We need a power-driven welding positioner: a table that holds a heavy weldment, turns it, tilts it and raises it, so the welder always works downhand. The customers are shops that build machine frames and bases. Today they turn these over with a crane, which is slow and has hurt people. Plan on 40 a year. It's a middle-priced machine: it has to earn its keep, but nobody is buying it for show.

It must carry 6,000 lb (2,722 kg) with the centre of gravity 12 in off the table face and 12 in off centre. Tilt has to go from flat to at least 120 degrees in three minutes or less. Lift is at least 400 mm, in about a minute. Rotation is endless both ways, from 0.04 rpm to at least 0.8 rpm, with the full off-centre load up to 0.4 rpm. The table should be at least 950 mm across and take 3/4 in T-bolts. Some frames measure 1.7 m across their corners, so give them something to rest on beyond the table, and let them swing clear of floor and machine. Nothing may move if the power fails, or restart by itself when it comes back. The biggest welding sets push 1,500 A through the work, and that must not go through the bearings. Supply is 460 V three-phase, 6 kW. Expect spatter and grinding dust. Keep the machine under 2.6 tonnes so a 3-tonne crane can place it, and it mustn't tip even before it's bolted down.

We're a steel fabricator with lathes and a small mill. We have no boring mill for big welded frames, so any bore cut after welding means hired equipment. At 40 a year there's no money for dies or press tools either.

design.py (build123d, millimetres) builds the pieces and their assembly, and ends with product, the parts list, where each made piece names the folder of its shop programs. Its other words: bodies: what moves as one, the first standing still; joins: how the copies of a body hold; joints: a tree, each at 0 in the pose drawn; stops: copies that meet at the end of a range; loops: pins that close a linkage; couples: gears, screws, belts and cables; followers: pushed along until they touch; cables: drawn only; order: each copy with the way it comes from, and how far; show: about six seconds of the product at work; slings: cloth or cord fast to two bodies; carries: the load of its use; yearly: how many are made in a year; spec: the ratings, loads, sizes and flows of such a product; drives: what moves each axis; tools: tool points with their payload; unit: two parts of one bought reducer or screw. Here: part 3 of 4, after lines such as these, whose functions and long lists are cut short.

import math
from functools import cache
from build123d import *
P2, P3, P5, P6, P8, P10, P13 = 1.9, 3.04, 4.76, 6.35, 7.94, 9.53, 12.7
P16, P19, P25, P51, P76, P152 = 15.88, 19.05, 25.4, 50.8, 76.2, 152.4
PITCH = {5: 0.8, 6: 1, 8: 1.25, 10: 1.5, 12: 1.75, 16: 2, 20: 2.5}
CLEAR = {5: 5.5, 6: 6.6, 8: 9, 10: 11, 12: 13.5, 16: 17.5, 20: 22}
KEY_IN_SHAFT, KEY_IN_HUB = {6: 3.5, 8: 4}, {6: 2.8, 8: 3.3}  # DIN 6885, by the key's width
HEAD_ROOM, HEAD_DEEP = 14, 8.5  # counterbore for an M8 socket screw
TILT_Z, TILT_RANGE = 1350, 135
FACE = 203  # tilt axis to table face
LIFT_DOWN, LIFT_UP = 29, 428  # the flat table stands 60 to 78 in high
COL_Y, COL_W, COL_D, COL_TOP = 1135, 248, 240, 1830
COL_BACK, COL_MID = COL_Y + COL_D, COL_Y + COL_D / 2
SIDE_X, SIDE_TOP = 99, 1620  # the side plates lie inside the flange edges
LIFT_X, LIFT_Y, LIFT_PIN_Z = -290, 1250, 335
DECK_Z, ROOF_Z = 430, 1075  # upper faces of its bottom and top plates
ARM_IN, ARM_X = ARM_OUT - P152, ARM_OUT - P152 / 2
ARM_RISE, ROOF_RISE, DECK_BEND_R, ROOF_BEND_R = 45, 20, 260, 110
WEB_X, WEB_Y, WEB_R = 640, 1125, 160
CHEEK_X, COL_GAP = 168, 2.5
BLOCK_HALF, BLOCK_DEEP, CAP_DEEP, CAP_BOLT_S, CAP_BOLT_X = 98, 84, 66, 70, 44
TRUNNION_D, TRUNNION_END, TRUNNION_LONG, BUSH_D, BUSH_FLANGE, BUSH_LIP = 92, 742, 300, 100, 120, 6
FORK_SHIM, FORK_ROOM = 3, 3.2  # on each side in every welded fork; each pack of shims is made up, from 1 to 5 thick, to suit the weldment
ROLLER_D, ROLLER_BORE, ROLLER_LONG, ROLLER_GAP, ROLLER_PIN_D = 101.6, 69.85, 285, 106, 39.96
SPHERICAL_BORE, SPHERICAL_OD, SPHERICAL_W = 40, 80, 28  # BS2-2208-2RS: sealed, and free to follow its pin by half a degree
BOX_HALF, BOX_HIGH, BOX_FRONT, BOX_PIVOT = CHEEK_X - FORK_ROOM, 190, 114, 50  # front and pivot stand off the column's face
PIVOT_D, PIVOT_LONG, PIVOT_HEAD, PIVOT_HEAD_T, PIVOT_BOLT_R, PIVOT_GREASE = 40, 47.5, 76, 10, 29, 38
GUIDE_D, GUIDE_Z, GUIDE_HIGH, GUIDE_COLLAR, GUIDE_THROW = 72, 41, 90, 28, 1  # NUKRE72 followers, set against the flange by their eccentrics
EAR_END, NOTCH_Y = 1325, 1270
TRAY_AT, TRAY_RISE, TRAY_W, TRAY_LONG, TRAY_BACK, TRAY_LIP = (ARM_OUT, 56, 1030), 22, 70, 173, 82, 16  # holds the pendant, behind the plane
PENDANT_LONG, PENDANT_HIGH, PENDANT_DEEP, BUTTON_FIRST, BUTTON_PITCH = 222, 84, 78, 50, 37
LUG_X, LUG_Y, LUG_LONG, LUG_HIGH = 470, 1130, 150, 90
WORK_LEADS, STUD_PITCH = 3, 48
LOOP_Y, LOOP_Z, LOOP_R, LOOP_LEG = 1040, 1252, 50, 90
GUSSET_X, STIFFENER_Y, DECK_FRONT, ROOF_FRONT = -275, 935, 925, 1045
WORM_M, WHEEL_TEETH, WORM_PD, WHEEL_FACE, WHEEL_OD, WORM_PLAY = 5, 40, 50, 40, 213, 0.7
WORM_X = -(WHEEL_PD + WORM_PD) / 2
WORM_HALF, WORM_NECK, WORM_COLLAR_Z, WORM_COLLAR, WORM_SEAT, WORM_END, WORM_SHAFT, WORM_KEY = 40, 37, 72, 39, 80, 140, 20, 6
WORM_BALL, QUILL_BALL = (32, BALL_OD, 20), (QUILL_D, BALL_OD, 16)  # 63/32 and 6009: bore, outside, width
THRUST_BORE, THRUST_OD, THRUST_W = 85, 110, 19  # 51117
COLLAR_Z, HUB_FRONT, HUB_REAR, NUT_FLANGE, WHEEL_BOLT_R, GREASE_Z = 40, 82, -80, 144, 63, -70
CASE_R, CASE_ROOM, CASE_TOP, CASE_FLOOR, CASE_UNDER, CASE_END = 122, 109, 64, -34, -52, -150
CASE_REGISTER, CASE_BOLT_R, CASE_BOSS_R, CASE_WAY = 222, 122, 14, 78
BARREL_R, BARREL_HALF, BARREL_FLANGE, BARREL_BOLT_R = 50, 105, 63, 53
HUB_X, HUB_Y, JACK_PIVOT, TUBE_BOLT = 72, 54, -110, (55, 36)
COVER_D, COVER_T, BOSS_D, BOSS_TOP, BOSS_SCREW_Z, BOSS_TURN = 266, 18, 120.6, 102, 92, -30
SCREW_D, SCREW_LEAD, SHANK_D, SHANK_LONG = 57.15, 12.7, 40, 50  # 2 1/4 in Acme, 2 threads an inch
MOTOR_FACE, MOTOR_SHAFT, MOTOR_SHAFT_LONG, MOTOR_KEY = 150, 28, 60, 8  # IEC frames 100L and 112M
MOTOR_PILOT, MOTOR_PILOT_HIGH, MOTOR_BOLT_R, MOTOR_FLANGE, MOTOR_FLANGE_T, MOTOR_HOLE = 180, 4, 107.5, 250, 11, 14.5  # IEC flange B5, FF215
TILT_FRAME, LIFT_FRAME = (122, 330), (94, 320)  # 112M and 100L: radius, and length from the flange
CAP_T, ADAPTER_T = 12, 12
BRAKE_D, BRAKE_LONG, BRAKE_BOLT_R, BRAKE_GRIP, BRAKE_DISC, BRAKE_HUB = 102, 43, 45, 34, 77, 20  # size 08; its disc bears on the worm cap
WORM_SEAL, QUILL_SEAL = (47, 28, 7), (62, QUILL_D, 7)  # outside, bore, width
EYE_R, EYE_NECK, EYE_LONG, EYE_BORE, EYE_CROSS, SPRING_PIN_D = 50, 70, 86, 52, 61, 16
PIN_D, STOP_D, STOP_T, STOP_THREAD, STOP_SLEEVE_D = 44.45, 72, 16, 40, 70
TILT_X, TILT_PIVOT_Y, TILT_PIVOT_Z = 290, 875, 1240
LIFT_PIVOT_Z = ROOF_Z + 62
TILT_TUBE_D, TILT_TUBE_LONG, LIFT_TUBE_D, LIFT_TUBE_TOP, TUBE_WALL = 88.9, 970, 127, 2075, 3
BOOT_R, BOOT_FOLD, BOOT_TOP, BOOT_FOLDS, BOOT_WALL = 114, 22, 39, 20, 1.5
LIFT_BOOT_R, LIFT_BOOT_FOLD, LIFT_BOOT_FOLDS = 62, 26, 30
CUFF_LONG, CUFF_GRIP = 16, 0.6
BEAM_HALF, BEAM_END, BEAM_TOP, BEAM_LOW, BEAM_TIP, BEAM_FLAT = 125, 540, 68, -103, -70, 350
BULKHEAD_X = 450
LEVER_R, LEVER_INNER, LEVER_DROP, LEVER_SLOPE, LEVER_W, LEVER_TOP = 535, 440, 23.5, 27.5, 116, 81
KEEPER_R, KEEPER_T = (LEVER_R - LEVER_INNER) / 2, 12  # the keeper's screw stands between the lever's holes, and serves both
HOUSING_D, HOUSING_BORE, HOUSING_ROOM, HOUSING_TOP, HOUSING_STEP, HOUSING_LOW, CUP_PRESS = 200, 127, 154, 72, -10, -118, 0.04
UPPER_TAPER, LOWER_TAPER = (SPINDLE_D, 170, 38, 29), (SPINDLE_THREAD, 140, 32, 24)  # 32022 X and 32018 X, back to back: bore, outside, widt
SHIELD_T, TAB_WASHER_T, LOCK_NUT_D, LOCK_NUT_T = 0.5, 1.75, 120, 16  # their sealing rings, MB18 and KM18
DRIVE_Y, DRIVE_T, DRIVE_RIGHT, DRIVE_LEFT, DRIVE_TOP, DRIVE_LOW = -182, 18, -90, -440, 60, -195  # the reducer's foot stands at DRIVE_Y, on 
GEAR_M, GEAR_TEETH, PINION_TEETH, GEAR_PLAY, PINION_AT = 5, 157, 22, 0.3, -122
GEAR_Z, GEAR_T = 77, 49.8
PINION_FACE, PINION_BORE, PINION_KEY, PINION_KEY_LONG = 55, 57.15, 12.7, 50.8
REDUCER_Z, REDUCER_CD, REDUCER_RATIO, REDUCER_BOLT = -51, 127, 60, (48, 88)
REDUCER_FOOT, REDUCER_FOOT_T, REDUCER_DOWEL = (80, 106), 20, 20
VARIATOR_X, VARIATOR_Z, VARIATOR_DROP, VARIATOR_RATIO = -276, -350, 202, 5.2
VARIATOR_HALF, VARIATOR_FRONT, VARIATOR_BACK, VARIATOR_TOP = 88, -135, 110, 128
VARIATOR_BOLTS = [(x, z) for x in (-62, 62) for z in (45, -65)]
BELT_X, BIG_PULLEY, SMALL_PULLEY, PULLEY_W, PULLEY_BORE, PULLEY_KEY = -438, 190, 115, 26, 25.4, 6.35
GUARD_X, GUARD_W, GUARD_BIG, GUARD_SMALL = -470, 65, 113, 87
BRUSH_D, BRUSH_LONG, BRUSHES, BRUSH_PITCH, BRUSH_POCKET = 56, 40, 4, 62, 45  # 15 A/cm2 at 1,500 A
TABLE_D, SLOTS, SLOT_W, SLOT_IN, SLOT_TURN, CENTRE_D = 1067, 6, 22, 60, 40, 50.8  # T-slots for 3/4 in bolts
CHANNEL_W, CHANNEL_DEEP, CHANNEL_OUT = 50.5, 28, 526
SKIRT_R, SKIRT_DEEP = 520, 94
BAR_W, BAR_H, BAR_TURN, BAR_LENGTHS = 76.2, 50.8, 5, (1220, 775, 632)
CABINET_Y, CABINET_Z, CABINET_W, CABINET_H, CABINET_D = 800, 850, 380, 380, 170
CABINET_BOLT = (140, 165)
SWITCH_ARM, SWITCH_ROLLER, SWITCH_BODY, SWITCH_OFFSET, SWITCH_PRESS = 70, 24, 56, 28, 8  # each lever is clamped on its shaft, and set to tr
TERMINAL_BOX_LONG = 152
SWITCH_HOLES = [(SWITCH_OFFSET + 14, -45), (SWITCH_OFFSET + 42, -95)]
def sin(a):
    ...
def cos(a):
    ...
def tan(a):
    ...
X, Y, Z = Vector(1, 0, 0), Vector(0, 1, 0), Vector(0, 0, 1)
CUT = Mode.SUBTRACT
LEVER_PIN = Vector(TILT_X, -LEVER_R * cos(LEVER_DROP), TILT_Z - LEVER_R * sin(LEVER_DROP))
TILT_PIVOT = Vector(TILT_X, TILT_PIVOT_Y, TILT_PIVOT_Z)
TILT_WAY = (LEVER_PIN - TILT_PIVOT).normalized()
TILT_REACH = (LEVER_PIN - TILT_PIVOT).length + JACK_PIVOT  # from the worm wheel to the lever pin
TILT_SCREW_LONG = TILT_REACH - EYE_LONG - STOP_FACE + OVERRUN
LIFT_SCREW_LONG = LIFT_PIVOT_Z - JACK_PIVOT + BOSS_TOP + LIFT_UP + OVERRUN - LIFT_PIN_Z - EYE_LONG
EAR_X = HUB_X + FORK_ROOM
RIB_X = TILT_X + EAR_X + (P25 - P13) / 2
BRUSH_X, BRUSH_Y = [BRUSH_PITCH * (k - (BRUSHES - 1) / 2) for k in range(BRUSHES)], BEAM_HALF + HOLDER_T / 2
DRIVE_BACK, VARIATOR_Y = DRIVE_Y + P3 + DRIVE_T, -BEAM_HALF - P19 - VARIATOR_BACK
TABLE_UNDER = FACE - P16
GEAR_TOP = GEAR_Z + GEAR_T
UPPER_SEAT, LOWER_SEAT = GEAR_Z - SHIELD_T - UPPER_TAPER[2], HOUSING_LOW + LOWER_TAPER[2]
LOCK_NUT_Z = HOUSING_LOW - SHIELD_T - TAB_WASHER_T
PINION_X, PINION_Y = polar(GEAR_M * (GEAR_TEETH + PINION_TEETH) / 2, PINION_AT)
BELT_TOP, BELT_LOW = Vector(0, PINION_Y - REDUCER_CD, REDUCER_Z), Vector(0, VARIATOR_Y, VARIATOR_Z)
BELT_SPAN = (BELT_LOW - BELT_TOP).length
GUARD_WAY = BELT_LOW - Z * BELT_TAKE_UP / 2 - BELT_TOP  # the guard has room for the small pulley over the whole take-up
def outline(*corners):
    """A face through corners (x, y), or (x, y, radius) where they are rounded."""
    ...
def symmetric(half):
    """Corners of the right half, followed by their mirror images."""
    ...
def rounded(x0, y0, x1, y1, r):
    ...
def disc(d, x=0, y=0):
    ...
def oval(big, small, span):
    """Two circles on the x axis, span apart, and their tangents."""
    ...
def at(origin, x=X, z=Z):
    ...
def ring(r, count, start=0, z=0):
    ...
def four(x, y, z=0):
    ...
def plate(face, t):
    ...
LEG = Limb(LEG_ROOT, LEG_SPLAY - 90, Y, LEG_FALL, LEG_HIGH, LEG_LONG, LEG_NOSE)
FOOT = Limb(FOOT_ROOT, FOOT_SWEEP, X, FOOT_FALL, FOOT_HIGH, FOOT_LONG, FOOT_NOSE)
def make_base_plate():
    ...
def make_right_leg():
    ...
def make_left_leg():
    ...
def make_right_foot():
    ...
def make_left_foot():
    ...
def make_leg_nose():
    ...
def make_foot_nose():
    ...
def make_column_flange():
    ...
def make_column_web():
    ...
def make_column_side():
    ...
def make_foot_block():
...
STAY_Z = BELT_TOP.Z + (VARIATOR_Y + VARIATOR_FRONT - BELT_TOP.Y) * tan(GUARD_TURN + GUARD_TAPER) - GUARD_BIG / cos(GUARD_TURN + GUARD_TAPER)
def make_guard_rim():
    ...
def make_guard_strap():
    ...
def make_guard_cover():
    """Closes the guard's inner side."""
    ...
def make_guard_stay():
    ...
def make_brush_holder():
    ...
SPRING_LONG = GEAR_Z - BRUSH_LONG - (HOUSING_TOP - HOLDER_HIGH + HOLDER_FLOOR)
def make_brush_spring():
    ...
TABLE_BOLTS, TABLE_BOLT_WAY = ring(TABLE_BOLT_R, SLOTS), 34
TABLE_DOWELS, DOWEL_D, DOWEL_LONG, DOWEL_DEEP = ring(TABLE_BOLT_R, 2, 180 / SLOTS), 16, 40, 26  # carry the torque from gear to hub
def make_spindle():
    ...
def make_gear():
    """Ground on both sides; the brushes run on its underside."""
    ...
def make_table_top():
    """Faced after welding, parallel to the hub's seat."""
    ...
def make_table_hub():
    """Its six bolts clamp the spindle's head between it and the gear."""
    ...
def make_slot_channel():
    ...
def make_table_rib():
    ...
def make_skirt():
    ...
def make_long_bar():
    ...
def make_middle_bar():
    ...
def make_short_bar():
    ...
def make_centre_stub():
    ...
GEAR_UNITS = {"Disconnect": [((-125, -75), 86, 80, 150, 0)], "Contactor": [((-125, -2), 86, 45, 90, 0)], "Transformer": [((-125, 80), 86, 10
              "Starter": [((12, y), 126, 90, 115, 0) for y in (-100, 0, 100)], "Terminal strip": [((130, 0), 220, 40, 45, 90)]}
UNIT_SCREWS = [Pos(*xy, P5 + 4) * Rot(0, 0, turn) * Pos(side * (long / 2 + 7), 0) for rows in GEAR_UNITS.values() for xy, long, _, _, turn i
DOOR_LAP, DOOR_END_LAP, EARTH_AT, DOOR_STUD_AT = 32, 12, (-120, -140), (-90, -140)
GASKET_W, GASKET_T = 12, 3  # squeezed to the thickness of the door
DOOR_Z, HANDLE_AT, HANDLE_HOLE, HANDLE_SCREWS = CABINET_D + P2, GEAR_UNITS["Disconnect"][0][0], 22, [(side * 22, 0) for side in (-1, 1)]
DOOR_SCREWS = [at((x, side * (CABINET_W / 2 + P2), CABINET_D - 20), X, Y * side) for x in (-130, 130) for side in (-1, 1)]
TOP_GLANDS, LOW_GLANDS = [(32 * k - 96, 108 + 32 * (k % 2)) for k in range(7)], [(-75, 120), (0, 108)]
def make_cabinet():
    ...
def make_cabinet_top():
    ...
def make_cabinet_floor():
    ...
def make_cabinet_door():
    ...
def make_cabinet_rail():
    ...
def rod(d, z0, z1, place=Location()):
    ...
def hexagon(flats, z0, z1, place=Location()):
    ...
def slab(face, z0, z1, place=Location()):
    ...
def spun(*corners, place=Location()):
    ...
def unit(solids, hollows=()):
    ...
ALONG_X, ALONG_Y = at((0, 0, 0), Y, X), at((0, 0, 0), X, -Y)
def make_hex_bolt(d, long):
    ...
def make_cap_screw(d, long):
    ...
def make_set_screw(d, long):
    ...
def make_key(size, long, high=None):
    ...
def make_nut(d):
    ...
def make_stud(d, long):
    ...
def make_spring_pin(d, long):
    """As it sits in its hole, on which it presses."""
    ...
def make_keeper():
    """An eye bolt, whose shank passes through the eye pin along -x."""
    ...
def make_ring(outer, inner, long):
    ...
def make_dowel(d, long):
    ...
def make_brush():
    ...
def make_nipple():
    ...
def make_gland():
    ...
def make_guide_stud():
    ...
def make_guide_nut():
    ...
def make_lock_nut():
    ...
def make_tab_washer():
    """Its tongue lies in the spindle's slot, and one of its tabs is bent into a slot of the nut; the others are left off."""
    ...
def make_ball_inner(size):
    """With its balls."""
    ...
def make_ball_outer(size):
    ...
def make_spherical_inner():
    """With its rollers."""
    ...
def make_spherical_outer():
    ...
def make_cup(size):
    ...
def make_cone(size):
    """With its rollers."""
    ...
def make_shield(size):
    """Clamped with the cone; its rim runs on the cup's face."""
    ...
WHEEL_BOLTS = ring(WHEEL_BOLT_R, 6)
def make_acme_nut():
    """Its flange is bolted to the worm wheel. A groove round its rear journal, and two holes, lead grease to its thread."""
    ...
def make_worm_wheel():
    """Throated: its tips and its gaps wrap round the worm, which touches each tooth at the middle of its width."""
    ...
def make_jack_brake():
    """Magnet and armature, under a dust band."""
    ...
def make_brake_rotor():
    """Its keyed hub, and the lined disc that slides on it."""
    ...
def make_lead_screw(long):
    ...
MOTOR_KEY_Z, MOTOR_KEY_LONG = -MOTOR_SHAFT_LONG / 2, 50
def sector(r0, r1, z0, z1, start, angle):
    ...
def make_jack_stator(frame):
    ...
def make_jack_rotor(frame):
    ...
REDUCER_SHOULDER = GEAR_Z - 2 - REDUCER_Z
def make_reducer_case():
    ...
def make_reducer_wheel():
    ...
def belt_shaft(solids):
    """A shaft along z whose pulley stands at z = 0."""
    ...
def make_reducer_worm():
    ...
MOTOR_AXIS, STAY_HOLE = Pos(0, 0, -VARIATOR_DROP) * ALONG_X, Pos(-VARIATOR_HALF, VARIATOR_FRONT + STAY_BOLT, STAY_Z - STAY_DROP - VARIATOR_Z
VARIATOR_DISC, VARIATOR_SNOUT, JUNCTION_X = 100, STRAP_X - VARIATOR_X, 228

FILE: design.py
@cache
def make_variator_case():
    low, top = -VARIATOR_DROP - 120, VARIATOR_TOP
    with BuildPart() as part:
        add(slab(outline((VARIATOR_FRONT, low, 135), (VARIATOR_BACK, low, 90), (VARIATOR_BACK, top, 70), (VARIATOR_FRONT, top, 125)), -VARIATOR_HALF, VARIATOR_HALF, ALONG_X))
        fillet(part.faces().sort_by(Axis.X)[0].edges() + part.faces().sort_by(Axis.X)[-1].edges(), 16)
        add([slab(outline((-108, -106, 30), (94, -106, 30), (94, 104, 50), (-108, 104, 70)), 80, VARIATOR_HALF + 6, ALONG_X),
             spun((0, 90), (98, 90), (94, 108, 14), (40, 122, 60), (24, 123), (22, 134, 4), (0, 134), place=Pos(0, -4, -6) * ALONG_X),
             spun((0, 70), (116, 70), (116, 100), (104, 150, 40), (104, 165), (120, 165), (120, 175), (0, 175), place=MOTOR_AXIS),
             spun((0, VARIATOR_SNOUT), (46, VARIATOR_SNOUT), (52, VARIATOR_SNOUT + 8), (56, -100), (70, -80), (0, -80), place=ALONG_X),
             slab(rounded(-70, -VARIATOR_DROP - 5, 62, -8, 6), 120, 3 - VARIATOR_FRONT, ALONG_Y),
             slab(outline((VARIATOR_FRONT - 2.5, low - 2.5, 137.5), (VARIATOR_BACK, low - 2.5, 90), (VARIATOR_BACK, top + 2.5, 70), (VARIATOR_FRONT - 2.5, top + 2.5, 127.5)), 65, 71, ALONG_X),  # the bead where its halves meet
             rod(70, 90, 6 - VARIATOR_FRONT, Pos(VARIATOR_HALF + 8, 0, 5 - VARIATOR_DROP) * ALONG_Y)])
        add([rod(12, 90, 100, ALONG_X * Pos(y, z)) for y, z in ((-92, -90), (80, -90), (74, 84), (-82, 74))] + [hexagon(12, 100, 124, ALONG_X * Pos(-58, 22)), hexagon(13, 130, 142, ALONG_X * Pos(-4, -6))])
        add([slab(outline((-116, 8 + low, 112), (VARIATOR_BACK - 7, 8 + low, 85), (VARIATOR_BACK - 7, top - 8, 70), (-116, top - 8, 108)), -50, 50, ALONG_X),
             rod(PULLEY_BORE + 0.1, -170, 100, ALONG_X), rod(30.1, 0, 176, MOTOR_AXIS),
             *(rod(12, -VARIATOR_BACK, 22 - VARIATOR_BACK, Pos(x, 0, z) * ALONG_Y) for x, z in VARIATOR_BOLTS),
             rod(8, 0, 19, STAY_HOLE)], mode=CUT)
    return part.part


@cache
def make_variator_output():
    middle = VARIATOR_X - BELT_X
    return belt_shaft([rod(PULLEY_BORE - 0.02, -PULLEY_W / 2, middle + 99), spun((0, middle - 49.5), (VARIATOR_DROP - VARIATOR_DISC - 0.1, middle - 49.5), (VARIATOR_DROP - VARIATOR_DISC - 0.1, middle - 40), (20, middle - 10), (0, middle - 10))])


@cache
def make_rotation_rotor():
    """With the variator's driving disc."""
    return unit([rod(30, -40, 385), rod(128, 190, 300), spun((0, -49.5), (VARIATOR_DISC, -49.5), (VARIATOR_DISC, -40), (15, -10), (0, -10))])


@cache
def make_rotation_stator():
    """z is the motor's axis, y is up."""
    body = spun((0, 175), (125, 175, 6), (125, 278), (129, 280), (129, 294, 4), (106, 300), (104, 330, 30), (66, 362, 50), (42, 366), (38, 392, 6), (26, 394), (25, 404, 3), (14, 404), (14, 400), (0, 400))
    upright = Pos(0, 0, JUNCTION_X) * at((0, 0, 0), X, Y)
    solids = [body, slab(rounded(-52, -52, 52, 52, 6), 100, 134, upright), spun((0, 130), (42, 130), (42, 146), (48, 150), (48, 225, 10), (0, 228), place=upright)]
    solids += [rod(30, 278, 312, Pos(p)) for p in ring(114, 4, 35)] + [hexagon(14, 312, 319, Pos(p)) for p in ring(114, 4, 35)] + [hexagon(12, 350, 376, Pos(p)) for p in ring(50, 3, 75)]
    plates = [sector(110, 127.5, 195, 250, 158, 46), sector(110, 127.5, 200, 240, 120, 14)]
    vents = [sector(110, 120, 288, 302, 52 + 90 * k, 56) for k in range(4)]
    seam = sector(127, 130, 284, 286, 0, 360)  # between frame and end bell
    return unit([*solids, *plates, rod(24, 40, 70, Pos(0, 195, JUNCTION_X) * ALONG_X)], [rod(130, 189.5, 300.5), rod(30.1, 170, 386), seam, *vents])


@cache
def make_speed_dial():
    dome = spun((0, 0), (54, 0), (54, 8, 3), (47, 10), (45, 24, 14), (0, 36))
    return unit([dome, slab(oval(24, 15, 72), 2, 28, Rot(0, 0, -90)), slab(oval(40, 28, 52), 0, 6, Rot(0, 0, 90)), rod(14, 20, 40), spun((0, 28), (8, 28), (11, 50, 6), (0, 54), place=Pos(0, -72))])


@cache
def make_belt():
    """The belt's tapered section, as three bands."""
    width = lambda depth: GROOVE_TOP - 2 * depth * tan(19)
    band = lambda a, b: oval(BIG_PULLEY / 2 + GROOVE_RISE - a, SMALL_PULLEY / 2 + GROOVE_RISE - a, BELT_SPAN) - oval(BIG_PULLEY / 2 + GROOVE_RISE - b, SMALL_PULLEY / 2 + GROOVE_RISE - b, BELT_SPAN)
    return unit([slab(band(a, b), -width(b) / 2, width(b) / 2) for a, b in ((0, 3.5), (3.5, 7), (7, 11))])

def boot_body(wall):
    """The tilt boot hangs on its screw and narrows toward the eye, and the lever's cheeks press its front down; wall: how far inside its skin."""
    tip = TILT_REACH - EYE_LONG - 1
    first, last = 190, tip - CUFF_LONG - 16
    step = (last - first) / (2 * BOOT_FOLDS)
    hoop = lambda r, top, z: Wire.make_circle(r - wall, Plane((0, top - r, z)))
    rear, front, past = *(d / 2 - CUFF_GRIP + BOOT_WALL for d in (BOSS_D, STOP_SLEEVE_D)), bool(wall)
    hoops = [hoop(rear, rear, CASE_TOP + COVER_T + 1 - past), hoop(rear, rear, BOSS_TOP + 1), hoop(BOOT_R - 10, rear, 140), hoop(BOOT_R - BOOT_FOLD, BOOT_TOP + 8, 165),
             *(hoop(min(BOOT_R, 90 + 12 * (2 * BOOT_FOLDS - k)) - BOOT_FOLD * (k % 2), BOOT_TOP + 5 * (1 - k % 2), first + k * step) for k in range(2 * BOOT_FOLDS + 1)),
             hoop(60, BOOT_TOP, last + 8), hoop(front, front, tip - CUFF_LONG), hoop(front, front, tip + past)]
    body = Solid.make_loft(hoops, True)
    under = -4 - wall
    press = outline((100, -36 + under), (-500, -161 + under), (-640, -161 + under), (-640, 150), (100, 150))
    return body.cut(*(slab(press, z0, z1, TILT_JACK.inverse() * LEVER) for z0, z1 in ((-70, 2 * P10 + 1 + wall), (LEVER_W - 2 * P10 - 1 - wall, 190))))


@cache
def make_tilt_boot():
    return unit([boot_body(0)], [boot_body(BOOT_WALL), *(rod(CLEAR[8], -5, 5, place) for place in BOSS_SCREWS)])


LIFT_BOOT_LONG = LIFT_PIVOT_Z - JACK_PIVOT + CASE_END - LIFT_PIN_Z - EYE_LONG - 2


@cache
def make_lift_boot():
    """At full lift its folds are still five sixths as deep."""
    long, count, cuff, neck = LIFT_BOOT_LONG, 2 * LIFT_BOOT_FOLDS, SCREW_D / 2 - CUFF_GRIP + 2, CASE_WAY / 2 + 2
    skin = [(cuff, -long), (cuff, CUFF_LONG - long), *((LIFT_BOOT_R - LIFT_BOOT_FOLD * (k % 2), 26 - long + (long - 66) * k / count) for k in range(count + 1)), (neck, -32), (neck, -3)]
    return unit([spun(*skin, *((r - 2, z) for r, z in skin[::-1])), slab(rounded(-68, -52, 68, 52, 12) - disc(CASE_WAY), -3, 0)], [rod(CLEAR[8], -3, 0, Pos(p)) for p in four(*TUBE_BOLT)])


@cache
def make_switch_body():
    half = SWITCH_BODY / 2
    return unit([slab(rounded(SWITCH_OFFSET, -half, SWITCH_OFFSET + SWITCH_BODY, half, 4), -115, 22), rod(22, 14, SWITCH_OFFSET, ALONG_X), rod(18, -130, -115, Pos(SWITCH_OFFSET + half, 0))],
                [rod(10.1, 10, 50, ALONG_X), *(rod(CLEAR[6], -half, half, Pos(x, 0, z) * ALONG_Y) for x, z in SWITCH_HOLES)])


@cache
def make_switch_lever():
    return unit([rod(10, 0, 49, ALONG_X), slab(oval(11, 7, SWITCH_ARM), 2, 13.5, ALONG_X * Rot(0, 0, 90)), rod(SWITCH_ROLLER, 0, 12, Pos(0, 0, SWITCH_ARM) * ALONG_X)])


@cache
def make_terminal_box():
    half = TERMINAL_BOX_LONG / 2
    solids = [slab(rounded(-52, -half, 0, half, 4), 0, 46), slab(rounded(-10, 10 - half, 30, half - 10, 4), 0, 4), *(rod(14, -15, 0, place) for place in TERMINAL_BOX_GLANDS)]
    return unit(solids, [rod(CLEAR[6], -4, 0, place) for place in TERMINAL_BOX_SCREWS])


@cache
def make_gear_unit(name):
    _, long, wide, high, _ = GEAR_UNITS[name][0]
    solids = [slab(rounded(-long / 2 - 13, -wide / 2, long / 2 + 13, wide / 2, 3), 0, 4), slab(rounded(-long / 2, -wide / 2, long / 2, wide / 2, 3), 4, high * 0.6), slab(rounded(16 - long / 2, -wide / 2, long / 2 - 16, wide / 2, 3), 4, high)]
    solids += [rod(7, 4, high * 0.6 + 3, Pos(side * (long / 2 - 8), y * wide)) for side in (-1, 1) for y in (-0.3, 0, 0.3)]
    if name == "Disconnect":
        solids += [slab(rounded(-4, -4, 4, 4, 1), high, CABINET_D + 12)]
    return unit(solids, [rod(CLEAR[5], 0, 4, Pos(side * (long / 2 + 7), 0)) for side in (-1, 1)])


@cache
def make_disconnect_handle():
    """Latches on the disconnect's shaft, and lets the door off only at OFF."""
    solids = [slab(rounded(-32, -32, 32, 32, 6), 0, 12), rod(50, 12, 22), slab(rounded(-24, -6, 24, 6, 4), 22, 40)]
    return unit(solids, [slab(rounded(-4.1, -4.1, 4.1, 4.1, 1), 0, 16), *(rod(5, 0, 9, Pos(p)) for p in HANDLE_SCREWS)])


@cache
def make_door_gasket():
    x, y = CABINET_H / 2 + P5 - P2, CABINET_W / 2 - P2
    return plate(rounded(-x, -y, x, y, 2) - rounded(GASKET_W - x, GASKET_W - y, x - GASKET_W, y - GASKET_W, 2), GASKET_T)


PENDANT_GLAND = at((PENDANT_LONG + 22, 22, 34), Y, X)


@cache
def make_pendant():
    """x runs along it, y is up as it lies, and z points out of its cover. Three pairs of buttons, a start button and the emergency stop."""
    box, lip, face = TRAY_W - 2 * P3 - 1, TRAY_LIP, PENDANT_DEEP
    side = lambda low, less: outline((less, low + less, 6), (PENDANT_LONG - less, low + less, 12), (PENDANT_LONG - less, PENDANT_HIGH - less, 34), (less, PENDANT_HIGH - less, 6))
    buttons = [Pos(BUTTON_FIRST + k * BUTTON_PITCH, y, face) for k in range(4) for y in (36, 66)]
    with BuildPart() as part:
        extrude(side(0, 0), box)
        fillet(part.faces().sort_by(Axis.Z)[0].edges() + part.faces().sort_by(Axis.Z)[-1].edges(), 4)
        add([slab(side(lip, 3), box - 5, box + 2), slab(side(lip, 0), box + 2, face)])
        fillet(part.faces().sort_by(Axis.Z)[-1].edges(), 3)
        add([rod(24, 0, 3, place) for place in buttons] + [rod(17, 3, 9, place) for place in buttons[1:]])
        add(spun((0, 3), (8, 3), (8, 9), (14, 9), (14, 15, 4), (0, 17), place=buttons[0]))
        add([rod(8, face, face + 2.5, Pos(x, y)) for x, y in ((12, lip + 11), (12, PENDANT_HIGH - 11), (PENDANT_LONG - 14, lip + 12), (PENDANT_LONG - 26, PENDANT_HIGH - 18))])
        add([hexagon(24, -24, -12, PENDANT_GLAND), rod(20, -12, 0, PENDANT_GLAND)])
    return part.part


@cache
def make_foot_switch():
    """Its hood is open only at the toe's end."""
    hood = lambda less: outline(*symmetric([(70 - less, 3 * bool(less)), (70 - less, 135 - less, 30 - less)]))
    shell = slab(hood(0), -113, 113, ALONG_Y) - slab(hood(3), -114, 110, ALONG_Y)
    return unit([shell, slab(outline((-110, 0), (110, 0), (110, 26, 8), (-50, 62, 10), (-110, 62, 10)), -50, 50, ALONG_X), rod(22, 105, 135, Pos(0, 0, 30) * ALONG_Y)])


@cache
def make_plug(d):
    return unit([spun((0, 0), (d / 2, 0), (d / 2, 1.4 * d), (12, 2 * d), (0, 2 * d), place=Pos(0, 0, d / 2) * ALONG_Y)])


# ---------------------------------------------------------------- places

def across_x(x, y=0, z=0):
    """For a plate drawn in y and z, whose thickness runs on from x."""
    return at((x, y, z), Y, X)


def across_y(y, x=0, z=0):
    """For a plate drawn in x and z, whose thickness runs forward from y."""
    return at((x, y, z), X, -Y)


def opposite(place):
    """The place of the mirrored piece on the left side."""
    flip, plane = lambda v: Vector(-v.X, v.Y, v.Z), Plane(place)
    return at(flip(plane.origin), -flip(plane.x_dir), flip(plane.z_dir))


def both(x, t):
    """Where two plates of thickness t start, whose inner faces stand at x and -x."""
    return x, -x - t


FLIP = Rot(180, 0, 0)
CRADLE = Pos(0, 0, TILT_Z)
TABLE = CRADLE * Rot(0, 0, SLOT_TURN)
FIXTURE = CRADLE * Rot(0, 0, BAR_TURN) * Pos(0, 0, FACE + BAR_H / 2)
SPOKES = [TABLE * Rot(0, 0, 360 * k / SLOTS) for k in range(SLOTS)]
ARM_WAY, CAP_WAY = Vector(0, cos(ARM_RISE), sin(ARM_RISE)), Vector(0, -sin(ARM_RISE), cos(ARM_RISE))
ARMS = [CRADLE * at((side * ARM_X, 0, 0), ARM_WAY, CAP_WAY) for side in (1, -1)]
TRUNNIONS = [CRADLE * at((0, 0, 0), ARM_WAY * side, X * side) for side in (1, -1)]
CAP_BOLTS = [arm * Pos(p) for arm in ARMS for p in four(CAP_BOLT_S, CAP_BOLT_X, CAP_DEEP)]
BOXES = [at((0, y, z), Y * way, X) for (y, z), way in zip(BOX_PIVOTS, (1, -1))]
ROLLERS = [box * Pos(p) for box in BOXES for p in ROLLER_AT]
GUIDES = [at((side * (COL_W + GUIDE_D) / 2, EAR_END + P25, z + GUIDE_Z), X, Y) for z in (DECK_Z, ROOF_Z) for side in (1, -1)]
TRAY = Pos(TRAY_AT) * Rot(TRAY_RISE, 0, 0) * Pos(TRAY_W / 2, 0, 0)
PENDANT = TRAY * at((P3 - TRAY_W / 2, P3, P3), Y, X)
BRUSH_STUDS = [at((P13 - WEB_X, 490 + 70 * k, 1170 - 25 * k), Y, X) for k in range(BRUSHES // 2)]  # two brushes' leads on each
WORK_STUDS = [at((LUG_X + P13, LUG_Y + LUG_LONG / 2 + STUD_PITCH * (1 - k), ROOF_Z + 35), Y, X) for k in range(WORK_LEADS)]
LEVER = at(LEVER_PIN + X * LEVER_W / 2, (0, -cos(LEVER_SLOPE), -sin(LEVER_SLOPE)), -X)
TILT_JACK = at(TILT_PIVOT - TILT_WAY * JACK_PIVOT, X, TILT_WAY)
LIFT_JACK = Pos(LIFT_X, LIFT_Y, LIFT_PIVOT_Z - JACK_PIVOT)
JACKS = [TILT_JACK, LIFT_JACK]
WORMS = [TILT_JACK * at((WORM_X, 0, 0), X, -Y), LIFT_JACK * at((WORM_X, 0, 0), X, Y)]
MOTORS = [worm * Pos(0, 0, MOTOR_FACE) for worm in WORMS]
WORM_CAPS, ADAPTERS = ([worm * turn * Pos(0, 0, BARREL_HALF) for worm in WORMS] for turn in (FLIP, Location()))
BRAKES = [cap * Pos(0, 0, CAP_T) for cap in WORM_CAPS]
THRUSTS = [jack * place for jack in JACKS for place in (FLIP * Pos(0, 0, WHEEL_FACE / 2), Pos(0, 0, COLLAR_Z))]
EYES = [at(LEVER_PIN - X * P76 / 2, -TILT_WAY, X), at((LIFT_X, LIFT_Y - P76 / 2, LIFT_PIN_Z), Z, Y)]
SCREWS = [eye * at((EYE_LONG, 0, P76 / 2), Z, X) for eye in EYES]
SCREW_ENDS = [screw * Pos(0, 0, long) for screw, long in zip(SCREWS, (TILT_SCREW_LONG, LIFT_SCREW_LONG))]
EYE_PINS = [LEVER * at((0, 0, LEVER_W), KEEPER_WAY, -Z), at((LIFT_X, LIFT_Y + LEVER_W / 2, LIFT_PIN_Z), -Z, -Y)]
KEEPERS = [pin * Pos(KEEPER_R, 0, LEVER_W) for pin in EYE_PINS]
PIVOT_AXES = [(TILT_PIVOT, EAR_X), (Vector(LIFT_X, LIFT_Y, LIFT_PIVOT_Z), EAR_X), *((Vector(0, y, z), CHEEK_X) for y, z in BOX_PIVOTS)]
PIVOTS = [at(centre + X * side * (gap + P25), Y, X * side) for centre, gap in PIVOT_AXES for side in (1, -1)]
NIPPLES = [*(arm * Pos(0, 0, CAP_DEEP) for arm in ARMS), CRADLE * BEAM_NIPPLE, *(jack * place for place in (COVER_NIPPLE, NUT_NIPPLE) for jack in JACKS),
           *(eye * EYE_NIPPLE for eye in EYES), *(pivot * Pos(0, 0, PIVOT_HEAD_T) for pivot in PIVOTS)]
TUBE_SEAT = TILT_JACK * Pos(0, 0, CASE_END) * FLIP
REDUCER = CRADLE * Pos(PINION_X, PINION_Y, REDUCER_Z)
REDUCER_OUT = REDUCER * Rot(0, 0, PINION_AT + 180 + (180 + (PINION_AT - SLOT_TURN) * GEAR_TEETH % 360) / PINION_TEETH)
PINION = REDUCER_OUT * Pos(0, 0, REDUCER_SHOULDER)
VARIATOR = CRADLE * Pos(VARIATOR_X, VARIATOR_Y, VARIATOR_Z)
PULLEYS = [CRADLE * Pos(centre + X * BELT_X) * ALONG_X for centre in (BELT_TOP, BELT_LOW)]
BELT = CRADLE * at(BELT_TOP, BELT_LOW - BELT_TOP, X)
STRAP = CRADLE * at(BELT_TOP + X * STRAP_X, -Z, -X)
STAY = CRADLE * at((STAY_X, VARIATOR_Y + VARIATOR_FRONT - P5, STAY_Z), Z, Y)
BRUSH = CRADLE * Pos(0, BRUSH_Y, 0)
TAPERS = [Pos(0, 0, UPPER_SEAT), Pos(0, 0, LOWER_SEAT) * FLIP]
CABINET = at((-WEB_X - P13, CABINET_Y, CABINET_Z), Z, -X)
CABINET_ENDS = [CABINET * at((x, 0, 0), Y, X) for x in both(CABINET_H / 2, P5)]
GLANDS = [CABINET_ENDS[0] * Pos(*p, P5) for p in TOP_GLANDS] + [CABINET_ENDS[1] * Pos(p) * FLIP for p in LOW_GLANDS]
DOOR_HANDLE = CABINET * Pos(*HANDLE_AT, DOOR_Z + P2)
PEDAL_AT, SUPPLY_AT, WORK_LEADS_AT = Vector(-380, 1760, 0), Vector(-560, 1800, 0), [Vector(55 * k - 120, 1900, 0) for k in range(WORK_LEADS)]


if __name__ == "__main__":
    assembly = Compound(children=[
        Location() * make_base_plate(),  # Base plate-1
        *[across_y(y, 0, P13) * make_column_flange() for y in (COL_Y + P19, COL_BACK)],  # Column flange
        across_x(-P13 / 2, COL_MID, P13) * make_column_web(),  # Column web-1
        *[across_x(x, COL_MID, P13) * make_column_side() for x in both(SIDE_X - P10, P10)],  # Column side
        *[across_x(x, COL_MID, P13) * make_foot_block() for x in both(COL_W / 2, P51)],  # Foot block
        LEG.frame.location * make_right_leg(),  # Right leg-1
        opposite(LEG.frame.location) * make_left_leg(),  # Left leg-1
        FOOT.frame.location * make_right_foot(),  # Right foot-1
        opposite(FOOT.frame.location) * make_left_foot(),  # Left foot-1
        *[place * make_leg_nose() for place in (LEG.nose, opposite(LEG.nose))],  # Leg nose
        *[place * make_foot_nose() for place in (FOOT.nose, opposite(FOOT.nose))],  # Foot nose
        *[across_y(LIFT_Y + y + P19, LIFT_X, LIFT_PIN_Z) * make_screw_bracket() for y in both(LEVER_W / 2 - P19, P19)],  # Screw bracket
        *[across_x(x, SWITCH_Y + SWITCH_ARM, SWITCH_Z + way * (travel + SWITCH_ROLLER / 2 - SWITCH_PRESS + 15)) * make_lift_dog() for x, way, travel in zip(both(SIDE_X, P19), (-1, 1), (LIFT_DOWN, LIFT_UP))],  # Lift dog
        Pos(0, 0, DECK_Z - P13) * make_bottom_plate(),  # Bottom plate-1
        Pos(0, 0, ROOF_Z - P13) * make_top_plate(),  # Top plate-1
        at((WEB_X, 0, 0), Z, -X) * make_right_web(),  # Right web-1
        opposite(at((WEB_X, 0, 0), Z, -X)) * make_left_web(),  # Left web-1
        *[across_x(x) * make_cheek() for x in both(CHEEK_X, P25)],  # Cheek
        across_x(GUSSET_X, WEB_Y, DECK_Z) * make_gusset(),  # Gusset-1
        across_y(STIFFENER_Y + P13, 0, DECK_Z - P13) * make_stiffener(),  # Stiffener-1
        *[arm * at((0, P152 / 2, 0), -X, -Y) * make_bearing_block() for arm in ARMS],  # Bearing block
        *[arm * at((0, P152 / 2, 0), X, -Y) * make_bearing_cap() for arm in ARMS],  # Bearing cap
        *[t * Pos(0, 0, ARM_IN) * make_trunnion_bush() for t in TRUNNIONS],  # Trunnion bush
        *[t * Pos(0, 0, BEAM_END) * make_trunnion_shim() for t in TRUNNIONS],  # Trunnion shim
        *[place * make_ring(37, 21, 3) for place in CAP_BOLTS],  # Cap washer
        *[place * Pos(0, 0, 23) * make_stud(20, 120) for place in CAP_BOLTS],  # Cap stud
        *[place * Pos(0, 0, 3) * make_nut(20) for place in CAP_BOLTS],  # Cap nut
        *[place * make_nipple() for place in NIPPLES],  # Grease nipple
        *[box * Pos(0, 0, z) * make_box_side() for box in BOXES for z in both(BOX_HALF - P19, P19)],  # Box side
        *[box * at((BOX_PIVOT - BOX_FRONT, 0, 0), Z, X) * make_box_face() for box in BOXES],  # Box face
        *[place * make_roller() for place in ROLLERS],  # Roller
        *[place * Pos(0, 0, z) * make_spherical_inner() for place in ROLLERS for z in both(ROLLER_LONG / 2 - SPHERICAL_W, SPHERICAL_W)],  # Roller bearing inner
        *[place * Pos(0, 0, z) * make_spherical_outer() for place in ROLLERS for z in both(ROLLER_LONG / 2 - SPHERICAL_W, SPHERICAL_W)],  # Roller bearing outer
        *[place * Pos(0, 0, z) * make_ring(50, SPHERICAL_BORE + 0.1, FORK_SHIM) for place in ROLLERS for z in both(ROLLER_LONG / 2, FORK_SHIM)],  # Roller shim
        *[place * make_roller_pin() for place in ROLLERS],  # Roller pin
        *[place * make_pivot_pin() for place in PIVOTS],  # Pivot pin
        *[place * Pos(0, 0, -P25 - FORK_SHIM) * make_ring(50, PIVOT_D + 0.1, FORK_SHIM) for place in PIVOTS],  # Fork shim
        *[place * Pos(0, y, PIVOT_HEAD_T) * make_hex_bolt(8, 25) for place in PIVOTS for y in (-PIVOT_BOLT_R, PIVOT_BOLT_R)],  # Pivot screw
        *[at(g.position - Y * P25 * (side < 0), X * side, -Y * side) * make_guide_lug() for g, side in zip(GUIDES, (1, -1) * 2)],  # Guide lug
        *[place * make_guide_stud() for place in GUIDES],  # Guide stud
        *[place * Pos(0, 0, 1.4) * make_ring(GUIDE_D, 36.05, 27.8) for place in GUIDES],  # Guide roller
        *[place * Pos(0, 0, -P25) * FLIP * make_guide_nut() for place in GUIDES],  # Guide nut
        *[across_x(x) * make_ear_rib() for x in both(RIB_X, P13)],  # Ear rib
        *[across_x(TILT_X + x, TILT_PIVOT_Y, TILT_PIVOT_Z) * make_tilt_ear() for x in both(EAR_X, P25)],  # Tilt ear
        *[across_x(LIFT_X + x, LIFT_Y, LIFT_PIVOT_Z) * make_lift_ear() for x in both(EAR_X, P25)],  # Lift ear
        across_x(TILT_X + EAR_X + P25 + P16 / 2, LOOP_Y, LOOP_Z) * make_lifting_loop(),  # Lifting loop-1
        TRAY * Pos(0, P3, 0) * Rot(0, 0, 90) * make_pendant_tray(),  # Pendant tray-1
        TRAY * across_y(P3) * make_tray_end(),  # Tray end-1
        across_x(LUG_X, LUG_Y, ROOF_Z) * make_work_lug(),  # Work lug-1
        *[place * make_dowel(20, 30) for place in BRUSH_STUDS + WORK_STUDS],  # Ground stud
        *[place * across_y(-side * (SWITCH_BODY + P10) / 2 + P10 / 2) * make_switch_shelf() for place, side in TILT_SWITCHES],  # Switch shelf
        *[place * make_switch_body() for place, _ in SWITCHES],  # Limit switch
        *[place * make_switch_lever() for place, _ in SWITCHES],  # Switch lever
        *[place * make_cap_screw(6, 65) for switch in SWITCHES for place in switch_screws(*switch)],  # Switch screw
        TERMINAL_BOX * make_terminal_box(),  # Terminal box-1
        *[TERMINAL_BOX * place * make_cap_screw(6, 16) for place in TERMINAL_BOX_SCREWS],  # Box screw
        *[jack * make_jack_case() for jack in JACKS],  # Jack case
        *[jack * make_jack_cover() for jack in JACKS],  # Jack cover
        *[jack * Pos(x, y, z + COVER_T) * make_hex_bolt(10, 30) for jack in JACKS for x, y, z in CASE_BOLTS],  # Cover screw
        *[jack * make_worm_wheel() for jack in JACKS],  # Worm wheel
        TILT_JACK * make_acme_nut(),  # Tilt nut-1
        LIFT_JACK * make_acme_nut(),  # Lift nut-1
        *[jack * Pos(x, y, COLLAR_Z) * make_cap_screw(8, 35) for jack in JACKS for x, y, _ in WHEEL_BOLTS],  # Wheel screw
        *[place * make_ring(THRUST_OD, THRUST_BORE, 13) for place in THRUSTS],  # Thrust shaft ring
        *[place * Pos(0, 0, 13) * make_ring(THRUST_OD, THRUST_BORE + 2, THRUST_W - 13) for place in THRUSTS],  # Thrust housing ring
        *[worm * FLIP * make_worm() for worm in WORMS],  # Worm
        *[worm * FLIP * Pos(0, 0, WORM_SEAT) * make_ball_inner(WORM_BALL) for worm in WORMS],  # Worm bearing inner
        *[worm * FLIP * Pos(0, 0, WORM_SEAT) * make_ball_outer(WORM_BALL) for worm in WORMS],  # Worm bearing outer
        *[worm * Pos(0, 0, WORM_SEAT) * make_ball_inner(QUILL_BALL) for worm in WORMS],  # Quill bearing inner
        *[worm * Pos(0, 0, WORM_SEAT) * make_ball_outer(QUILL_BALL) for worm in WORMS],  # Quill bearing outer
        *[cap * make_worm_cap() for cap in WORM_CAPS],  # Worm cap
        *[cap * make_ring(*WORM_SEAL) for cap in WORM_CAPS],  # Lip seal
        *[cap * Pos(x, y, CAP_T - HEAD_DEEP) * make_cap_screw(8, 16) for cap in WORM_CAPS for x, y, _ in BARREL_BOLTS],  # Barrel screw
        *[adapter * make_motor_adapter() for adapter in ADAPTERS],  # Motor adapter
        *[adapter * make_ring(*QUILL_SEAL) for adapter in ADAPTERS],  # Quill seal
        *[adapter * Pos(x, y, ADAPTER_FLOOR - HEAD_DEEP) * make_cap_screw(8, 45) for adapter in ADAPTERS for x, y, _ in BARREL_BOLTS],  # Adapter screw
        *[worm * FLIP * Pos(WORM_SHAFT / 2 - KEY_IN_SHAFT[WORM_KEY] + WORM_KEY / 2, 0, WORM_KEY_Z) * make_key(WORM_KEY, WORM_KEY_LONG) for worm in WORMS],  # Worm key
        *[brake * make_jack_brake() for brake in BRAKES],  # Jack brake
        *[brake * make_brake_rotor() for brake in BRAKES],  # Brake rotor
        *[brake * Pos(x, y, BRAKE_GRIP) * make_cap_screw(5, 45) for brake in BRAKES for x, y, _ in BRAKE_BOLTS],  # Brake screw
        *[motor * Pos(MOTOR_SHAFT / 2, 0, MOTOR_KEY_Z) * make_key(MOTOR_KEY, MOTOR_KEY_LONG, 7) for motor in MOTORS],  # Motor key
        MOTORS[0] * make_jack_stator(TILT_FRAME),  # Tilt stator-1
        MOTORS[0] * make_jack_rotor(TILT_FRAME),  # Tilt rotor-1
        MOTORS[1] * make_jack_stator(LIFT_FRAME),  # Lift stator-1
        MOTORS[1] * make_jack_rotor(LIFT_FRAME),  # Lift rotor-1
        *[motor * Pos(x, y, MOTOR_FLANGE_T) * make_hex_bolt(12, 25) for motor in MOTORS for x, y, _ in MOTOR_BOLTS],  # Motor bolt
        SCREWS[0] * make_lead_screw(TILT_SCREW_LONG),  # Tilt screw-1
        SCREWS[1] * make_lead_screw(LIFT_SCREW_LONG),  # Lift screw-1
        *[eye * make_screw_eye() for eye in EYES],  # Screw eye
        *[eye * make_eye_bush() for eye in EYES],  # Eye bush
        *[eye * Pos(EYE_CROSS, 0, 3) * make_spring_pin(SPRING_PIN_D, 70) for eye in EYES],  # Spring pin
        *[place * make_eye_pin() for place in EYE_PINS],  # Eye pin
        *[place * make_keeper() for place in KEEPERS],  # Keeper
        *[place * Pos(0, 0, KEEPER_T) * make_hex_bolt(10, 20) for place in KEEPERS],  # Keeper screw
        SCREWS[0] * make_stop_sleeve(),  # Stop sleeve-1
        SCREWS[0] * SLEEVE_SCREW * Pos(0, 0, (SCREW_D - STOP_SLEEVE_D) / 2 + 6) * make_set_screw(6, 6),  # Sleeve screw-1
        *[place * make_stop_washer() for place in SCREW_ENDS],  # Stop washer
        *[place * Pos(0, 0, STOP_T) * make_hex_bolt(20, 50) for place in SCREW_ENDS],  # Stop bolt
        TUBE_SEAT * make_tube_flange(),  # Tube flange-1
        TUBE_SEAT * Pos(0, 0, P8) * make_tilt_tube(),  # Tilt tube-1
        TUBE_SEAT * Pos(0, 0, P8 + TILT_TUBE_LONG) * make_tilt_tube_lid(),  # Tilt tube lid-1
        *[TUBE_SEAT * Pos(p) * make_cap_screw(8, 20) for p in four(*TUBE_BOLT, P8)],  # Tube screw
        TILT_JACK * make_tilt_boot(),  # Tilt boot-1
        LIFT_JACK * Pos(0, 0, CASE_END) * make_lift_boot(),  # Lift boot-1
        *[LIFT_JACK * Pos(p) * FLIP * make_cap_screw(8, 16) for p in four(*TUBE_BOLT, CASE_END - 3)],  # Boot screw

        LIFT_JACK * Pos(0, 0, CASE_TOP + COVER_T) * Rot(0, 0, BOSS_TURN) * make_lift_tube(),  # Lift tube-1
        Pos(LIFT_X, LIFT_Y, LIFT_TUBE_TOP) * make_lift_tube_lid(),  # Lift tube lid-1
        *[jack * place * Pos(0, 0, proud) * make_cap_screw(8, 16) for jack, proud in zip(JACKS, (BOOT_WALL - CUFF_GRIP, (LIFT_TUBE_D - BOSS_D) / 2)) for place in BOSS_SCREWS],  # Boss screw
        CRADLE * Pos(0, 0, BEAM_TOP - P10) * make_beam(),  # Beam-1
        CRADLE * Pos(0, 0, BEAM_LOW) * Rot(0, 0, 90) * make_beam_floor(),  # Beam floor-1
        *[CRADLE * across_x(x) * make_bulkhead() for x in both(BULKHEAD_X, P19)],  # Bulkhead
        *[CRADLE * across_x(x) * make_beam_end() for x in both(BEAM_LONG, P19)],  # Beam end
        *[t * Pos(0, 0, TRUNNION_END - TRUNNION_LONG) * make_trunnion() for t in TRUNNIONS],  # Trunnion
        CRADLE * make_spindle_housing(),  # Spindle housing-1
        CRADLE * BEAM_NIPPLE * make_grease_pipe(),  # Grease pipe-1
        CRADLE * TAPERS[0] * make_cup(UPPER_TAPER),  # Upper cup-1
        CRADLE * TAPERS[1] * make_cup(LOWER_TAPER),  # Lower cup-1
        LEVER * make_outer_lever_half(),  # Outer lever half-1
        LEVER * Pos(0, 0, LEVER_W) * Rot(0, 180, 0) * make_inner_lever_half(),  # Inner lever half-1
        *[LEVER * Pos(0, 0, z) * make_lever_doubler() for z in (P10, LEVER_W - 2 * P10)],  # Lever doubler
        *[CRADLE * dog * make_tilt_dog() for dog in DOGS],  # Tilt dog
        CRADLE * across_y(DRIVE_BACK) * make_drive_plate(),  # Drive plate-1
        *[CRADLE * across_x(x) * make_drive_rib() for x in DRIVE_RIBS],  # Drive rib
        CRADLE * across_y(-BEAM_HALF) * make_variator_plate(),  # Variator plate-1
        CRADLE * across_y(DRIVE_Y + P3) * make_reducer_shim(),  # Reducer shim-1
        *[CRADLE * across_y(DRIVE_BACK, x, z) * make_dowel(REDUCER_DOWEL + 0.015, DOWEL_LONG) for x, z in REDUCER_DOWELS],  # Reducer dowel
        REDUCER * make_reducer_case(),  # Reducer case-1
        REDUCER_OUT * make_reducer_wheel(),  # Reducer wheel-1
        PULLEYS[0] * make_reducer_worm(),  # Reducer worm-1
        *[CRADLE * across_y(DRIVE_Y - REDUCER_FOOT_T, x, z) * make_hex_bolt(16, 40) for x, z in REDUCER_BOLTS],  # Reducer bolt
        PINION * make_pinion(),  # Pinion-1
        PINION * Pos(PINION_BORE / 2, 0, 27) * make_key(PINION_KEY, PINION_KEY_LONG),  # Pinion key-1
        PINION * Pos(0, 0, PINION_FACE) * make_pinion_washer(),  # Pinion washer-1
        PINION * Pos(0, 0, PINION_FACE + P8) * make_ring(19.5, 13, 2),  # Pinion lock washer-1
        PINION * Pos(0, 0, PINION_FACE + P8 + 2) * make_hex_bolt(12, 30),  # Pinion bolt-1
        VARIATOR * make_variator_case(),  # Variator case-1
        PULLEYS[1] * make_variator_output(),  # Variator output-1
        VARIATOR * MOTOR_AXIS * make_rotation_stator(),  # Rotation stator-1
        VARIATOR * MOTOR_AXIS * make_rotation_rotor(),  # Rotation rotor-1
        VARIATOR * across_y(VARIATOR_FRONT - 6, VARIATOR_HALF + 8, 5 - VARIATOR_DROP) * make_speed_dial(),  # Speed dial-1
        *[VARIATOR * at((x, VARIATOR_BACK + P19, z), X, Y) * make_ring(24, 13, 2.5) for x, z in VARIATOR_BOLTS],  # Variator washer
        *[VARIATOR * at((x, VARIATOR_BACK + P19 + 2.5, z), X, Y) * make_hex_bolt(12, 40) for x, z in VARIATOR_BOLTS],  # Variator bolt
        PULLEYS[0] * make_big_pulley(),  # Big pulley-1
        PULLEYS[1] * make_small_pulley(),  # Small pulley-1
        *[place * Pos(PULLEY_BORE / 2, 0, 8) * make_key(PULLEY_KEY, 36) for place in PULLEYS],  # Pulley key
        *[place * at((0, PULLEY_BORE / 2 - 0.01 + 12, PULLEY_SET), X, Y) * make_set_screw(8, 12) for place in PULLEYS],  # Pulley screw
        BELT * Pos(0, 0, BELT_X) * make_belt(),  # Belt-1
        CRADLE * at(BELT_TOP + X * GUARD_X, GUARD_WAY, X) * make_guard_back(),  # Guard back-1
        CRADLE * Pos(BELT_TOP) * across_x(GUARD_X + GUARD_W - P2) * make_guard_cover(),  # Guard cover-1
        CRADLE * GUARD_RIM * make_guard_rim(),  # Guard rim-1
        STRAP * make_guard_strap(),  # Guard strap-1
        STAY * make_guard_stay(),  # Guard stay-1
        *[place * make_hex_bolt(8, 20) for place in (STRAP * Pos(0, STRAP_BOLT_R, P6 + P2), VARIATOR * STAY_HOLE * FLIP * Pos(0, 0, P5))],  # Guard bolt
        CRADLE * GUARD_SCREW * make_cap_screw(6, 10),  # Guard screw-1
        BRUSH * Pos(0, 0, HOUSING_TOP) * make_brush_holder(),  # Brush holder-1
        *[CRADLE * at((x, 2 * BRUSH_Y - y, z), X, Y) * make_cap_screw(8, 80) for x, y, z in HOLDER_SCREWS],  # Holder screw
        *[BRUSH * Pos(x, 0, GEAR_Z - BRUSH_LONG - SPRING_LONG) * make_brush_spring() for x in BRUSH_X],  # Brush spring
        *[BRUSH * Pos(x, 0, GEAR_Z - BRUSH_LONG) * make_brush() for x in BRUSH_X],  # Brush
        TABLE * make_spindle(),  # Spindle-1
        TABLE * TAPERS[0] * make_cone(UPPER_TAPER),  # Upper cone-1
        TABLE * TAPERS[1] * make_cone(LOWER_TAPER),  # Lower cone-1
        TABLE * TAPERS[0] * make_shield(UPPER_TAPER),  # Upper shield-1
        TABLE * TAPERS[1] * make_shield(LOWER_TAPER),  # Lower shield-1
        TABLE * Pos(0, 0, LOCK_NUT_Z) * make_tab_washer(),  # Tab washer-1
        TABLE * Pos(0, 0, LOCK_NUT_Z - LOCK_NUT_T) * make_lock_nut(),  # Lock nut-1
        TABLE * Pos(0, 0, GEAR_Z) * make_gear(),  # Gear-1
        *[TABLE * Pos(x, y, GEAR_TOP - DOWEL_LONG / 2) * make_dowel(DOWEL_D + 0.015, DOWEL_LONG) for x, y, _ in TABLE_DOWELS],  # Table dowel
        TABLE * Pos(0, 0, TABLE_UNDER) * make_table_top(),  # Table top-1
        TABLE * Pos(0, 0, GEAR_TOP) * make_table_hub(),  # Table hub-1
        *[spoke * Pos(0, 0, TABLE_UNDER - CHANNEL_DEEP) * make_slot_channel() for spoke in SPOKES],  # Slot channel
        *[spoke * Rot(0, 0, 180 / SLOTS) * across_y(P13 / 2, 0, GEAR_TOP) * make_table_rib() for spoke in SPOKES],  # Table rib
        TABLE * Pos(0, 0, TABLE_UNDER - SKIRT_DEEP) * make_skirt(),  # Skirt-1
        *[TABLE * Pos(x, y, TABLE_UNDER - 6) * make_cap_screw(20, 90) for x, y, _ in TABLE_BOLTS],  # Table bolt
        *[FIXTURE * at((x, y, 0), X, Y) * make_long_bar() for x, y in ((-148, -825), (255, -785))],  # Long bar
        *[FIXTURE * place * make_middle_bar() for place in (at((74, -865, 0), X, Y), at((-148 - BAR_W / 2, -97, 0), Y, -X))],  # Middle bar
        FIXTURE * at((255 + BAR_W / 2, -97, 0), Y, X) * make_short_bar(),  # Short bar-1
        CRADLE * Pos(0, 0, FACE) * make_centre_stub(),  # Centre stub-1
        *[CABINET * Pos(0, y, -P13) * make_cabinet_rail() for y in (-CABINET_BOLT[0], CABINET_BOLT[0])],  # Cabinet rail
        CABINET * make_cabinet(),  # Cabinet-1
        CABINET_ENDS[0] * make_cabinet_top(),  # Cabinet top-1
        CABINET_ENDS[1] * make_cabinet_floor(),  # Cabinet floor-1
        *[CABINET * Pos(p) * make_cap_screw(8, 16) for p in four(*CABINET_BOLT[::-1], P5)],  # Cabinet screw
        CABINET * Pos(0, 0, DOOR_Z + P2) * FLIP * make_cabinet_door(),  # Cabinet door-1
        CABINET * Pos(0, 0, DOOR_Z - GASKET_T) * make_door_gasket(),  # Door gasket-1
        CABINET * Pos(*DOOR_STUD_AT, DOOR_Z) * FLIP * make_dowel(6, 16),  # Door stud-1
        DOOR_HANDLE * make_disconnect_handle(),  # Disconnect handle-1
        *[DOOR_HANDLE * Pos(x, y, -P2) * FLIP * make_cap_screw(5, 8) for x, y in HANDLE_SCREWS],  # Handle screw
        *[CABINET * place * Pos(0, 0, 0.2) * make_cap_screw(5, 8) for place in DOOR_SCREWS],  # Door screw
        *[CABINET * Pos(*row[0], P5) * make_gear_unit("Disconnect") for row in GEAR_UNITS["Disconnect"]],  # Disconnect
        *[CABINET * Pos(*row[0], P5) * make_gear_unit("Transformer") for row in GEAR_UNITS["Transformer"]],  # Transformer
        *[CABINET * Pos(*row[0], P5) * make_gear_unit("Contactor") for row in GEAR_UNITS["Contactor"]],  # Contactor
        *[CABINET * Pos(*row[0], P5) * make_gear_unit("Phase relay") for row in GEAR_UNITS["Phase relay"]],  # Phase relay
        *[CABINET * Pos(*row[0], P5) * make_gear_unit("Starter") for row in GEAR_UNITS["Starter"]],  # Starter
        *[CABINET * Pos(*row[0], P5) * Rot(0, 0, row[4]) * make_gear_unit("Terminal strip") for row in GEAR_UNITS["Terminal strip"]],  # Terminal strip
        *[CABINET * place * make_cap_screw(5, 10) for place in UNIT_SCREWS],  # Unit screw
        CABINET * Pos(*EARTH_AT, P5) * make_dowel(10, 25),  # Earth stud-1
        *[place * make_gland() for place in GLANDS],  # Gland
        PENDANT * make_pendant(),  # Pendant-1
        Pos(PEDAL_AT) * make_foot_switch(),  # Foot switch-1
        Pos(SUPPLY_AT) * make_plug(62),  # Supply plug-1
        *[Pos(place) * make_plug(42) for place in WORK_LEADS_AT],  # Work lead plug
    ])


# ---------------------------------------------------------------- product

GREY, DARK, BARE, BLACK = "#8c939c paint", "#4c524f paint", "steel", "black plastic"
S235, S355, C45, ALLOY, CASE_STEEL, IRON, BRONZE = "mild steel S235", "structural steel S355", "steel C45", "alloy steel 42CrMo4", "case-hardening steel 16MnCr5", "cast iron", "phosphor bronze"


def made(material, finish, names):
    return {name: {"folder": name.lower().replace(" ", "_"), "material": material, "finish": finish} for name in names.split(", ")}


def bought(what, finish=BARE, grams=None, material="steel", **more):
    return {"bought": what, "finish": finish, "material": material, **({"grams": grams} if grams else {}), **more}


def thread(d, place, depth, pitch=None, male=False):
    """From a place's origin, depth along its z."""
    return {"male": male, "d": d, "pitch": pitch or PITCH[d], "from": list(place.position), "to": list((place * Pos(0, 0, depth)).position)}


def n(name, first, last=None):
    return [f"{name}-{k}" for k in range(first, (last or first) + 1)]


def join(how, copy, *others):
    return [[copy, other, how] for other in others]


def put(copies, way, travel, **more):
    return {"put": [copies] if isinstance(copies, str) else copies, "from": list(way), "travel": travel, **more}


def led(copy, *moves):
    return {"put": [copy] if isinstance(copy, str) else copy, "path": [list(move) for move in moves]}


def out(place):
    return Plane(place).z_dir


def each(name, first, places, travel):
    """Screws and pins, each from the way that its head points."""
    return [put(f"{name}-{first + k}", out(place), travel) for k, place in enumerate(places)]


def group(name, first, *steps):
    return {"group": name, "steps": [{"put": [first] if isinstance(first, str) else first}, *steps]}


def hinge(name, on, place, **more):
    return {"name": name, "type": "hinge", "on": on, "moves": name, "at": list(place.position), "axis": list(out(place)), **more}


TILT_MOTOR, LIFT_MOTOR = "motor 2 hp 460 V 3.2 A 1160 rpm, IEC 112M B5 FF215, 330 long from its flange", "motor 3 hp 460 V 4.2 A 1750 rpm, IEC 100L B5 FF215, 320 long from its flange"
BRAKE_UNIT = "spring-applied disc brake size 08, 8 N m, 460 V 25 W with rectifier, hub bored 20"
LIMIT_SWITCH = "two-step roller-lever limit switch 24 V 5 A, two break contacts 2.5 degrees apart, spring return"
VARIATOR_UNIT = "variable-speed gearbox 2.5:1 to 80:1 with motor 1.5 hp 460 V 2.3 A 1750 rpm"
REDUCER_UNIT = "worm reducer 60:1, 5 in centres, upright 2 1/4 in output, foot reamed for two dowels"
TILT_SET, LIFT_SET = (f"lead screw 2 1/4 in Acme, 1/2 in lead, {long:.0f} long, with flanged bronze nut" for long in (TILT_SCREW_LONG, LIFT_SCREW_LONG))
SHIM_PACK = "shim rings DIN 988 40 x 50, a pack about 3 thick"
ROLLER_BEARING, UPPER_BEARING, LOWER_BEARING = "sealed spherical roller bearing BS2-2208-2RS, greased", "tapered roller bearing 32022 X", "tapered roller bearing 32018 X"
